Cell-culture and teaching laboratories need a small single-use petri dish with a lid. They keep a sample in up to 3 ml of watery medium, look at it from above or below under a microscope, and then throw the dish away. The lid must keep falling dust out and slow evaporation, yet let the sample breathe. People and handling robots open the dishes and carry them in stacks.

The dish arrives sterile and is never washed. It meets water, saline and a wipe of 70% ethanol. It must fit the holders and warming plates made for the 35 mm class.

We make laboratory plasticware. We have thermoforming, blow and injection moulding, film extrusion, ultrasonic welding, printing and clean-room packing. Toolmakers, glassworks, resin merchants and contract sterilisers supply us.

| Need | Target or limit |
|---|---|
| Volume | 5 million dishes with lids a year |
| Class sizes, base | 35 to 38 mm outside, 10 to 12 mm high |
| Class sizes, lid | 1 to 3 mm wider inside than the base, 6 to 10.5 mm high |
| Carrying | 3 ml, no spill at 15° of tilt |
| Clear view, lid on | At least 7.5 cm² |
| Sample surface | At most 2 mm above the stage, flat within 0.1 mm |
| Air opening | At least 20 mm², with no straight way down for dust |
| Opening | Straight lift, at most 0.1 N, lid at any rotation |
| Handling | Jaws 5 mm wide can take the base, also within a stack |
| Stack | 20 dishes, at most 280 mm high; lowest lid bears 5 N |
| Temperature | −80 °C freezer; 55 °C for hours, stacked |
| Mass | At most 4.5 g with lid |
| Sterility | At most one non-sterile dish in a million |
| Cost, packed and sterile | At most €0.05 |

# The design

**What the loads and the liquid ask**

The lid and base together will weigh about 0.038 N, and 3 ml of medium adds 0.029 N. The lowest lid of a stack of 20 therefore carries 19 × 0.067 = 1.3 N for hours, perhaps warm. The 5 N limit is that stack plus a finger steadying it, for a moment.

The liquid sets the depth. In a well about 34 mm across, 3 ml stands 3.3 mm deep. A tilt of 15° raises it at the wall by at most 4.6 mm, to 7.9 mm. A well 9.6 mm deep leaves a margin.

**One clear resin, two pieces**

Glass is clear and stands more heat, but with the same walls it would weigh 3.8 × 2.5 / 1.05 = 9 g, twice the limit. Polycarbonate is tougher and dearer, and this dish needs neither its toughness nor its heat resistance. Clear medical polystyrene suits the €0.05 aim, is clear as moulded and bears radiation sterilising. It is brittle and solvents attack it, so nothing may snap or flex in use. Water and saline leave it unharmed; a wipe of 70% ethanol can craze it where moulding has left stress, so that has to be tested on irradiated pieces before release, and the moulding stress lowered if they craze.

That rules out a clip-on lid, as does the 0.1 N limit. The lid simply lies on the base by its own weight of 0.018 N. There is no fastener and no seal. During work it can also lean on the bench and the base's rim, tilted about 20°.

**Walls of 0.9 mm**

Walls, floor and lid panel are all 0.9 mm thick, so they cool evenly. At 1.2 mm the set would weigh about 5 g, over the limit. With a 35 mm bore at the rim, the base is 36.8 mm outside. It is 11 mm high, within the class.

Every wall has 3° of draft on both faces, so its thickness stays constant. The well narrows to 34 mm at the floor. The inside corner has a 0.45 mm radius, which leaves 33.1 mm of flat floor, or 8.6 cm².

**A short skirt, so that jaws reach the base**

A deep skirt keeps dust out well but hides the base. With a lid 8 mm high, only 3.6 mm of base wall would stay free in a stack, too little for a 5 mm jaw. I take a lid near the lower end of the class: 6 mm to the top of its panel. Its skirt overlaps the base by 4.8 mm and ends 6.2 mm above the bench. The stacking ring of the lid below takes 0.6 mm of that, which leaves 5.6 mm.

The skirt is 38.6 mm inside at its edge and 38.1 mm at the ceiling, so it is 1.3 to 1.8 mm wider than the base. The lid drops on freely, and its taper leads it roughly to centre. Seated, it has about 0.67 mm of side play each way.

**Air over the rim**

Holes in the lid would let dust fall straight in. Notches in the rim would lower the edge that holds the liquid. Instead, three lugs under the ceiling, 120° apart, hold it 0.3 mm above a plain rim. Air rises between skirt and wall, then crosses the rim. The opening there is about 108 mm × 0.3 mm = 32 mm².

Three lugs all touch, even if the rim is slightly uneven. Each is 2.8 mm long, so that its full width still crosses the whole rim when the lid lies hard to one side.

Each land is 0.9 mm wide and the flat of the rim is 0.5 mm, so the three bear on 1.3 mm². The stack presses there with 1.0 MPa, below the 1.8 MPa at which the resin's heat deflection is commonly rated. At 5 N it is 3.7 MPa. If a finger puts all of that over one lug, it is 11 MPa, still far below the resin's strength of about 40 MPa.

**A foot and a ring that find each other**

A flat floor on the bench would scratch, so the base stands on a foot ring 0.5 mm high. The sample then lies 0.5 + 0.9 = 1.4 mm above the stage. The foot is about 0.75 mm wide, thinner than the floor, to limit sink marks.

On a plain lid the next dish would slide. A raised step inside the foot would stop it, but would cut into the view all round. I put a ring outside the foot instead. It is 0.6 mm high and 36.2 mm inside at its root; the foot is 35.65 mm outside.

The lid below may lie 0.67 mm off centre, so the ring's inner flank slopes out to a 37.2 mm mouth. That gives 0.78 mm a side to catch the foot. The foot then stands on the panel's edge, close above the lower wall, and the load passes through the lugs to the bench. Twenty dishes stand 20 × 12.2 + 0.6 = 245 mm high.

**Moulding without marks on the windows**

Thermoforming makes cheap lids, but it thins the corners and gives poor control of lugs and windows. Both pieces are injection moulded. At an estimated 5 s a shot, four impressions make a year's bases in about 1,700 hours, so hardened, polished tools are justified.

Neither piece has an undercut, so the tools need no slides. The core forms the well, or the ceiling with its lugs; the cavity forms the outside. A stripper plate pushes on the rim or the skirt's edge, so no ejector pin marks a window. A central gate would mark one too, so each piece has a small tunnel gate in its outer wall. On the base it lies 4.7 mm up, below the closed skirt. From there the melt runs about 50 mm, under 60 times the wall thickness, which polystyrene fills readily.

The edges of rim, foot, skirt and ring have 0.2 mm radii. The foot's inner flank, the lugs and the ring's outside have 10° of draft.

**Bought in, and put together**

Resin, tools and sterilising are bought in.

1. Mould both pieces in the clean room; the gates shear off as the tools open.
2. Remove static charge and inspect.
3. Stand the base on its foot and lower the lid onto it, at any rotation.
4. Stack 20, seal them in a sleeve and irradiate.

**Check against the brief**

| Target | Verdict |
|---|---|
| 5 million a year | Met by the process, with few impressions |
| Class sizes | Met: base 36.8 × 11 mm; lid 1.3 to 1.8 mm wider inside, 6.6 mm high with its ring |
| No spill at 15° | Met: liquid at most 7.9 mm up a 9.6 mm well, if carried steadily |
| View 7.5 cm² | Met: about 8.2 cm² inside the lug tips, with the lid to one side |
| Sample surface | Height met, 1.4 mm; flatness to be tested |
| Air opening | Met: 32 mm² with the lid centred, about 25 mm² with it hard to one side, where the skirt closes part of the way; entered from below; evaporation to be tested |
| Opening | Met: 0.018 N, clear after 4.8 mm |
| 5 mm jaws | Met: 5.6 mm free in a stack, 6.2 mm alone |
| Stack | Height met, 245 mm; 5 N met at the lugs by calculation, bending of the lid to be tested |
| Temperature | To be tested; I expect 65 °C to be the lasting limit in a stack |
| Mass | Met: 3.8 g |
| Sterility | To be tested on packed sleeves |
| €0.05 | Not costed; served by cheap resin, thin walls, tools without slides and a drop-on lid |

The trade-offs remain. Nothing holds the lid if the dish is tipped over, and nothing seals. A finger on the lid's edge between two lugs can tip it until the ceiling meets the rim. Jaws have only 0.3 mm to spare above and below in a stack, and an 8 mm pad catches the skirt and takes the lid alone. If the lid below lies hard to one side, the ring leaves only about 0.1 mm for error in placing the next dish. The base's gate scar lies in the grip band and must stay short. A 0.9 mm floor does not suit high-power objectives that need a thin cover glass. The dish cannot be autoclaved.

design.py (build123d, millimetres) builds the pieces and their assembly, and ends with product, the parts list, where each made piece names the folder of its shop programs. Its other words: bodies: what moves as one, the first standing still; joints: a tree, each at 0 in the pose drawn; after: joints that move first; loose: taken away before the rest moves; stops: copies that meet at the end of a range; order: each copy with the way it comes from, and how far; show: about six seconds of the product at work; carries: the load of its use; yearly: how many are made in a year; spec: the ratings, loads, sizes and flows of such a product; turn: leaves its place by turning.

FILE: design.py
"""Petri dish 35 x 10 with a vented lid: two mouldings of clear polystyrene."""
from math import atan, cos, degrees, radians, sin, sqrt, tan

from build123d import *


# Both pieces
WALL = 0.9  # floor and panel are as thick as the walls
DRAFT = 3
FLANK = 10  # draft on the flanks of foot, stacking ring and lugs
EASE = 0.2  # radius of the free edges
ROOT = 0.3  # radius at the root of foot and stacking ring
CORNER = WALL / 2  # radius between wall and floor or ceiling

# Base, to the standard "dish 35": 35 to 38 outside, 10 to 12 high
BORE = 35
BASE_R = BORE / 2 + WALL
BASE_H = 11
FOOT_W = 0.7
FOOT_H = 0.5  # keeps the floor off the bench

# Lid, to the standard "dish 35 lid": 1 to 3 wider inside than the base, 6 to 10.5 high
LID_D = 40.4
LID_H = 6  # from the skirt's edge to the top of the panel
SHOULDER = 0.5  # radius between panel and skirt, outside
RING_BORE = 36.2  # the stacking ring takes the foot of the next dish
RING_W = 1
RING_H = 0.6
LEAD_IN = 0.5  # the ring's mouth widens by this a side, and the foot slides down into it
LUGS = 3
LUG_L = 2.8  # inward from the skirt
LUG_W = 1
LUG_H = 0.3  # the vent gap over the rim

SLOPE = tan(radians(DRAFT))
LID_R = LID_D / 2
FLOOR = FOOT_H + WALL
CEILING = LID_H - WALL
SEAT = BASE_H - (CEILING - LUG_H)  # height of the skirt's edge when the lid is on

LEAN = 19.5
HEADING = -22
SPIN = 9

# Handling
LIFT = 10  # how far a hand raises the lid; the skirt clears the rim after 4.8
LID_N = 0.018  # weight of the lid
DISH_N = 0.038  # weight of the empty dish with its lid
STACK_N = 5  # 19 filled dishes weigh 1.3 of it; the rest is a finger that steadies them
TIP_W = 5  # the widest fingertip or jaw that reaches the base between two lids of a stack
RANGE_C = [-80, 80]
LASTING_C = 65  # the most for over an hour, or in a stack


def make_base():
    with BuildPart() as base:
        # Wall and floor
        with BuildSketch(Plane.XY.offset(BASE_H)):
            Circle(BASE_R)
        extrude(amount=-BASE_H, taper=DRAFT)
        with BuildSketch(Plane.XY.offset(BASE_H)):
            Circle(BORE / 2)
        extrude(amount=FLOOR - BASE_H, taper=DRAFT, mode=Mode.SUBTRACT)
        # The recess under the floor leaves the foot ring
        with BuildSketch():
            Circle(BASE_R - BASE_H * SLOPE - FOOT_W)
        extrude(amount=FOOT_H, taper=FLANK, mode=Mode.SUBTRACT)
        foot, recess, floor, rim = base.edges().filter_by(GeomType.CIRCLE).group_by(Axis.Z)
        fillet(floor, CORNER)
        fillet(recess, ROOT)
        fillet(foot + rim, EASE)
    return base.part


def make_lid():
    with BuildPart() as lid:
        # Panel and skirt
        with BuildSketch():
            Circle(LID_R)
        extrude(amount=LID_H, taper=DRAFT)
        with BuildSketch():
            Circle(LID_R - WALL)
        extrude(amount=CEILING, taper=DRAFT, mode=Mode.SUBTRACT)
        # Stacking ring
        with BuildSketch(Plane.XZ), Locations((RING_BORE / 2, LID_H)):
            Trapezoid(RING_W, RING_H, degrees(atan(RING_H / LEAD_IN)), 90 - FLANK, align=Align.MIN)
        revolve(axis=Axis.Z)
        mouth, ceiling, panel, crest = lid.edges().filter_by(GeomType.CIRCLE).group_by(Axis.Z)
        *roots, shoulder = panel.sort_by(SortBy.RADIUS)
        fillet(shoulder, SHOULDER)
        fillet(ceiling, CORNER)
        fillet(roots, ROOT)
        fillet(mouth + crest, EASE)
        # Vent lugs; their outer ends run into the skirt
        skirt = LID_R - WALL - CEILING * SLOPE
        with BuildSketch(Plane.XY.offset(CEILING)), PolarLocations(skirt - LUG_L, LUGS):
            SlotOverall(LUG_L + LUG_W / 2, LUG_W, align=(Align.MIN, Align.CENTER))
        extrude(amount=-LUG_H, taper=FLANK)
    return lid.part


rise, run = sin(radians(LEAN)), cos(radians(LEAN))
centre_z = EASE * (1 - run) + (LID_R - EASE) * rise
uphill = (BASE_H - centre_z) / rise
half_chord = sqrt((LID_R - WALL + EASE) ** 2 - uphill ** 2)
centre_x = -sqrt((BASE_R - EASE) ** 2 - half_chord ** 2) - uphill * run
heading = Rot(0, 0, HEADING)
parked = heading * Pos(centre_x, 0, centre_z) * Rot(0, -LEAN, 0)

# The hand carries the raised lid on an arc about this pole, until it is level over the base
arm = 1 / (2 * tan(radians(LEAN / 2)))
pole = heading * Pos(centre_x / 2 + (SEAT - centre_z) * arm, 0, (SEAT + centre_z) / 2 + centre_x * arm)
arc_n = round(LID_N * sin(radians(LEAN / 2)), 3)  # the share of its weight along that arc, at either end

# Fingers pinch the lid across its skirt; only weight resists
on_lid = {"grip": "Lid-1", "at": (parked * Pos(0, 0, LID_H / 2)).position, "hold": "Base-1", "by": [], "source": "worked"}
# Fingertips pinch the base between its lid's skirt and the ring below; a wider pad takes the lid alone
grip_z = (RING_H + SEAT) / 2
on_base = {"grip": "Base-1", "at": [BASE_R - (BASE_H - grip_z) * SLOPE, 0, grip_z], "finger_mm": TIP_W,
           "hold": "the lid below", "mate": "dish 35 lid", "by": [], "source": "worked"}

if __name__ == "__main__":
    assembly = Compound(children=[
        Location((0, 0, 0)) * make_base(),  # Base-1
        parked * Rot(0, 0, SPIN) * make_lid(),  # Lid-1
    ])

product = {
    "name": "Petri dish 35 x 10 with lid",
    "yearly": 5_000_000,
    "pieces": {
        "Base": {"folder": "base", "material": "PS medical", "finish": "clear"},
        "Lid": {"folder": "lid", "material": "PS medical", "finish": "clear"},
    },
    "bodies": {"base": ["Base-1"], "lid": ["Lid-1"]},
    # With the slide at 0 the lid lies parked (turn 0) or closed, on its lugs (turn LEAN).
    # It is lowered onto the base at turn LEAN, and carried across at slide LIFT.
    # The lid is free: it also spins, has 0.65 of play a side and comes right off; the joint is one path of the hand
    "joints": [{"name": "lid", "type": "turn-slide", "on": "base", "moves": "lid", "loose": True,
                "at": pole.position, "axis": [0, 0, 1], "about": heading.y_axis.direction,
                "range": {"slide": [0, LIFT], "turn": [0, LEAN]}, "after": {"lid.slide": LIFT, "lid.turn": LEAN}}],
    "stops": [{"joint": "lid.slide", "at": 0, "between": ["Lid-1", "Base-1"]}],
    "order": [{"put": ["Base-1"]}, {"put": ["Lid-1"], "from": [0, 0, 1], "travel": 15}],
    "show": [
        {"move": {"lid.slide": LIFT}, "seconds": 0.7},
        {"move": {"lid.turn": LEAN}, "seconds": 1},
        {"move": {"lid.slide": 0}, "seconds": 1},
        {"move": {"lid.slide": 0}, "seconds": 0.8},
        {"move": {"lid.slide": LIFT}, "seconds": 0.8},
        {"move": {"lid.turn": 0}, "seconds": 1},
        {"move": {"lid.slide": 0}, "seconds": 0.7},
    ],
    # The stack stands on the lid, whose three lugs pass it on to the base's rim
    "carries": [{"on": ["Lid-1"], "newtons": STACK_N}, {"on": ["Base-1"], "newtons": STACK_N}],
    "spec": {
        "mates": [["Base-1", "dish 35"], ["Lid-1", "dish 35 lid"]],
        "wetted": ["Base-1", "Lid-1"],  # the well by the medium, the lid by condensate
        "meets": ["water", "ethanol"],  # watery media, and 70% ethanol only as a wipe
        "range_c": RANGE_C,
        "celsius": RANGE_C,
        "lasting_or_stacked_c": [RANGE_C[0], LASTING_C],
        "grams": 3.8,
        "acts": [
            {"act": "lift dish off the stack", "curve": [[0, DISH_N], [RING_H, DISH_N]], **on_base},
            {"act": "lift", "joint": "lid.slide", "from": 0, "to": LIFT, "curve": [[0, LID_N], [LIFT, LID_N]], **on_lid},
            {"act": "carry lid aside", "joint": "lid.turn", "from": LEAN, "to": 0, "curve": [[LEAN, arc_n], [0, -arc_n]], **on_lid},
            {"act": "carry lid back", "joint": "lid.turn", "from": 0, "to": LEAN, "curve": [[0, arc_n], [LEAN, -arc_n]], **on_lid},
            {"act": "lower lid onto the rim", "joint": "lid.slide", "from": LIFT, "to": 0, "curve": [[LIFT, -LID_N], [0, -LID_N]], **on_lid},
            {"act": "set dish on the stack", "curve": [[RING_H, -DISH_N], [0, -DISH_N]], **on_base},
        ],
    },
}
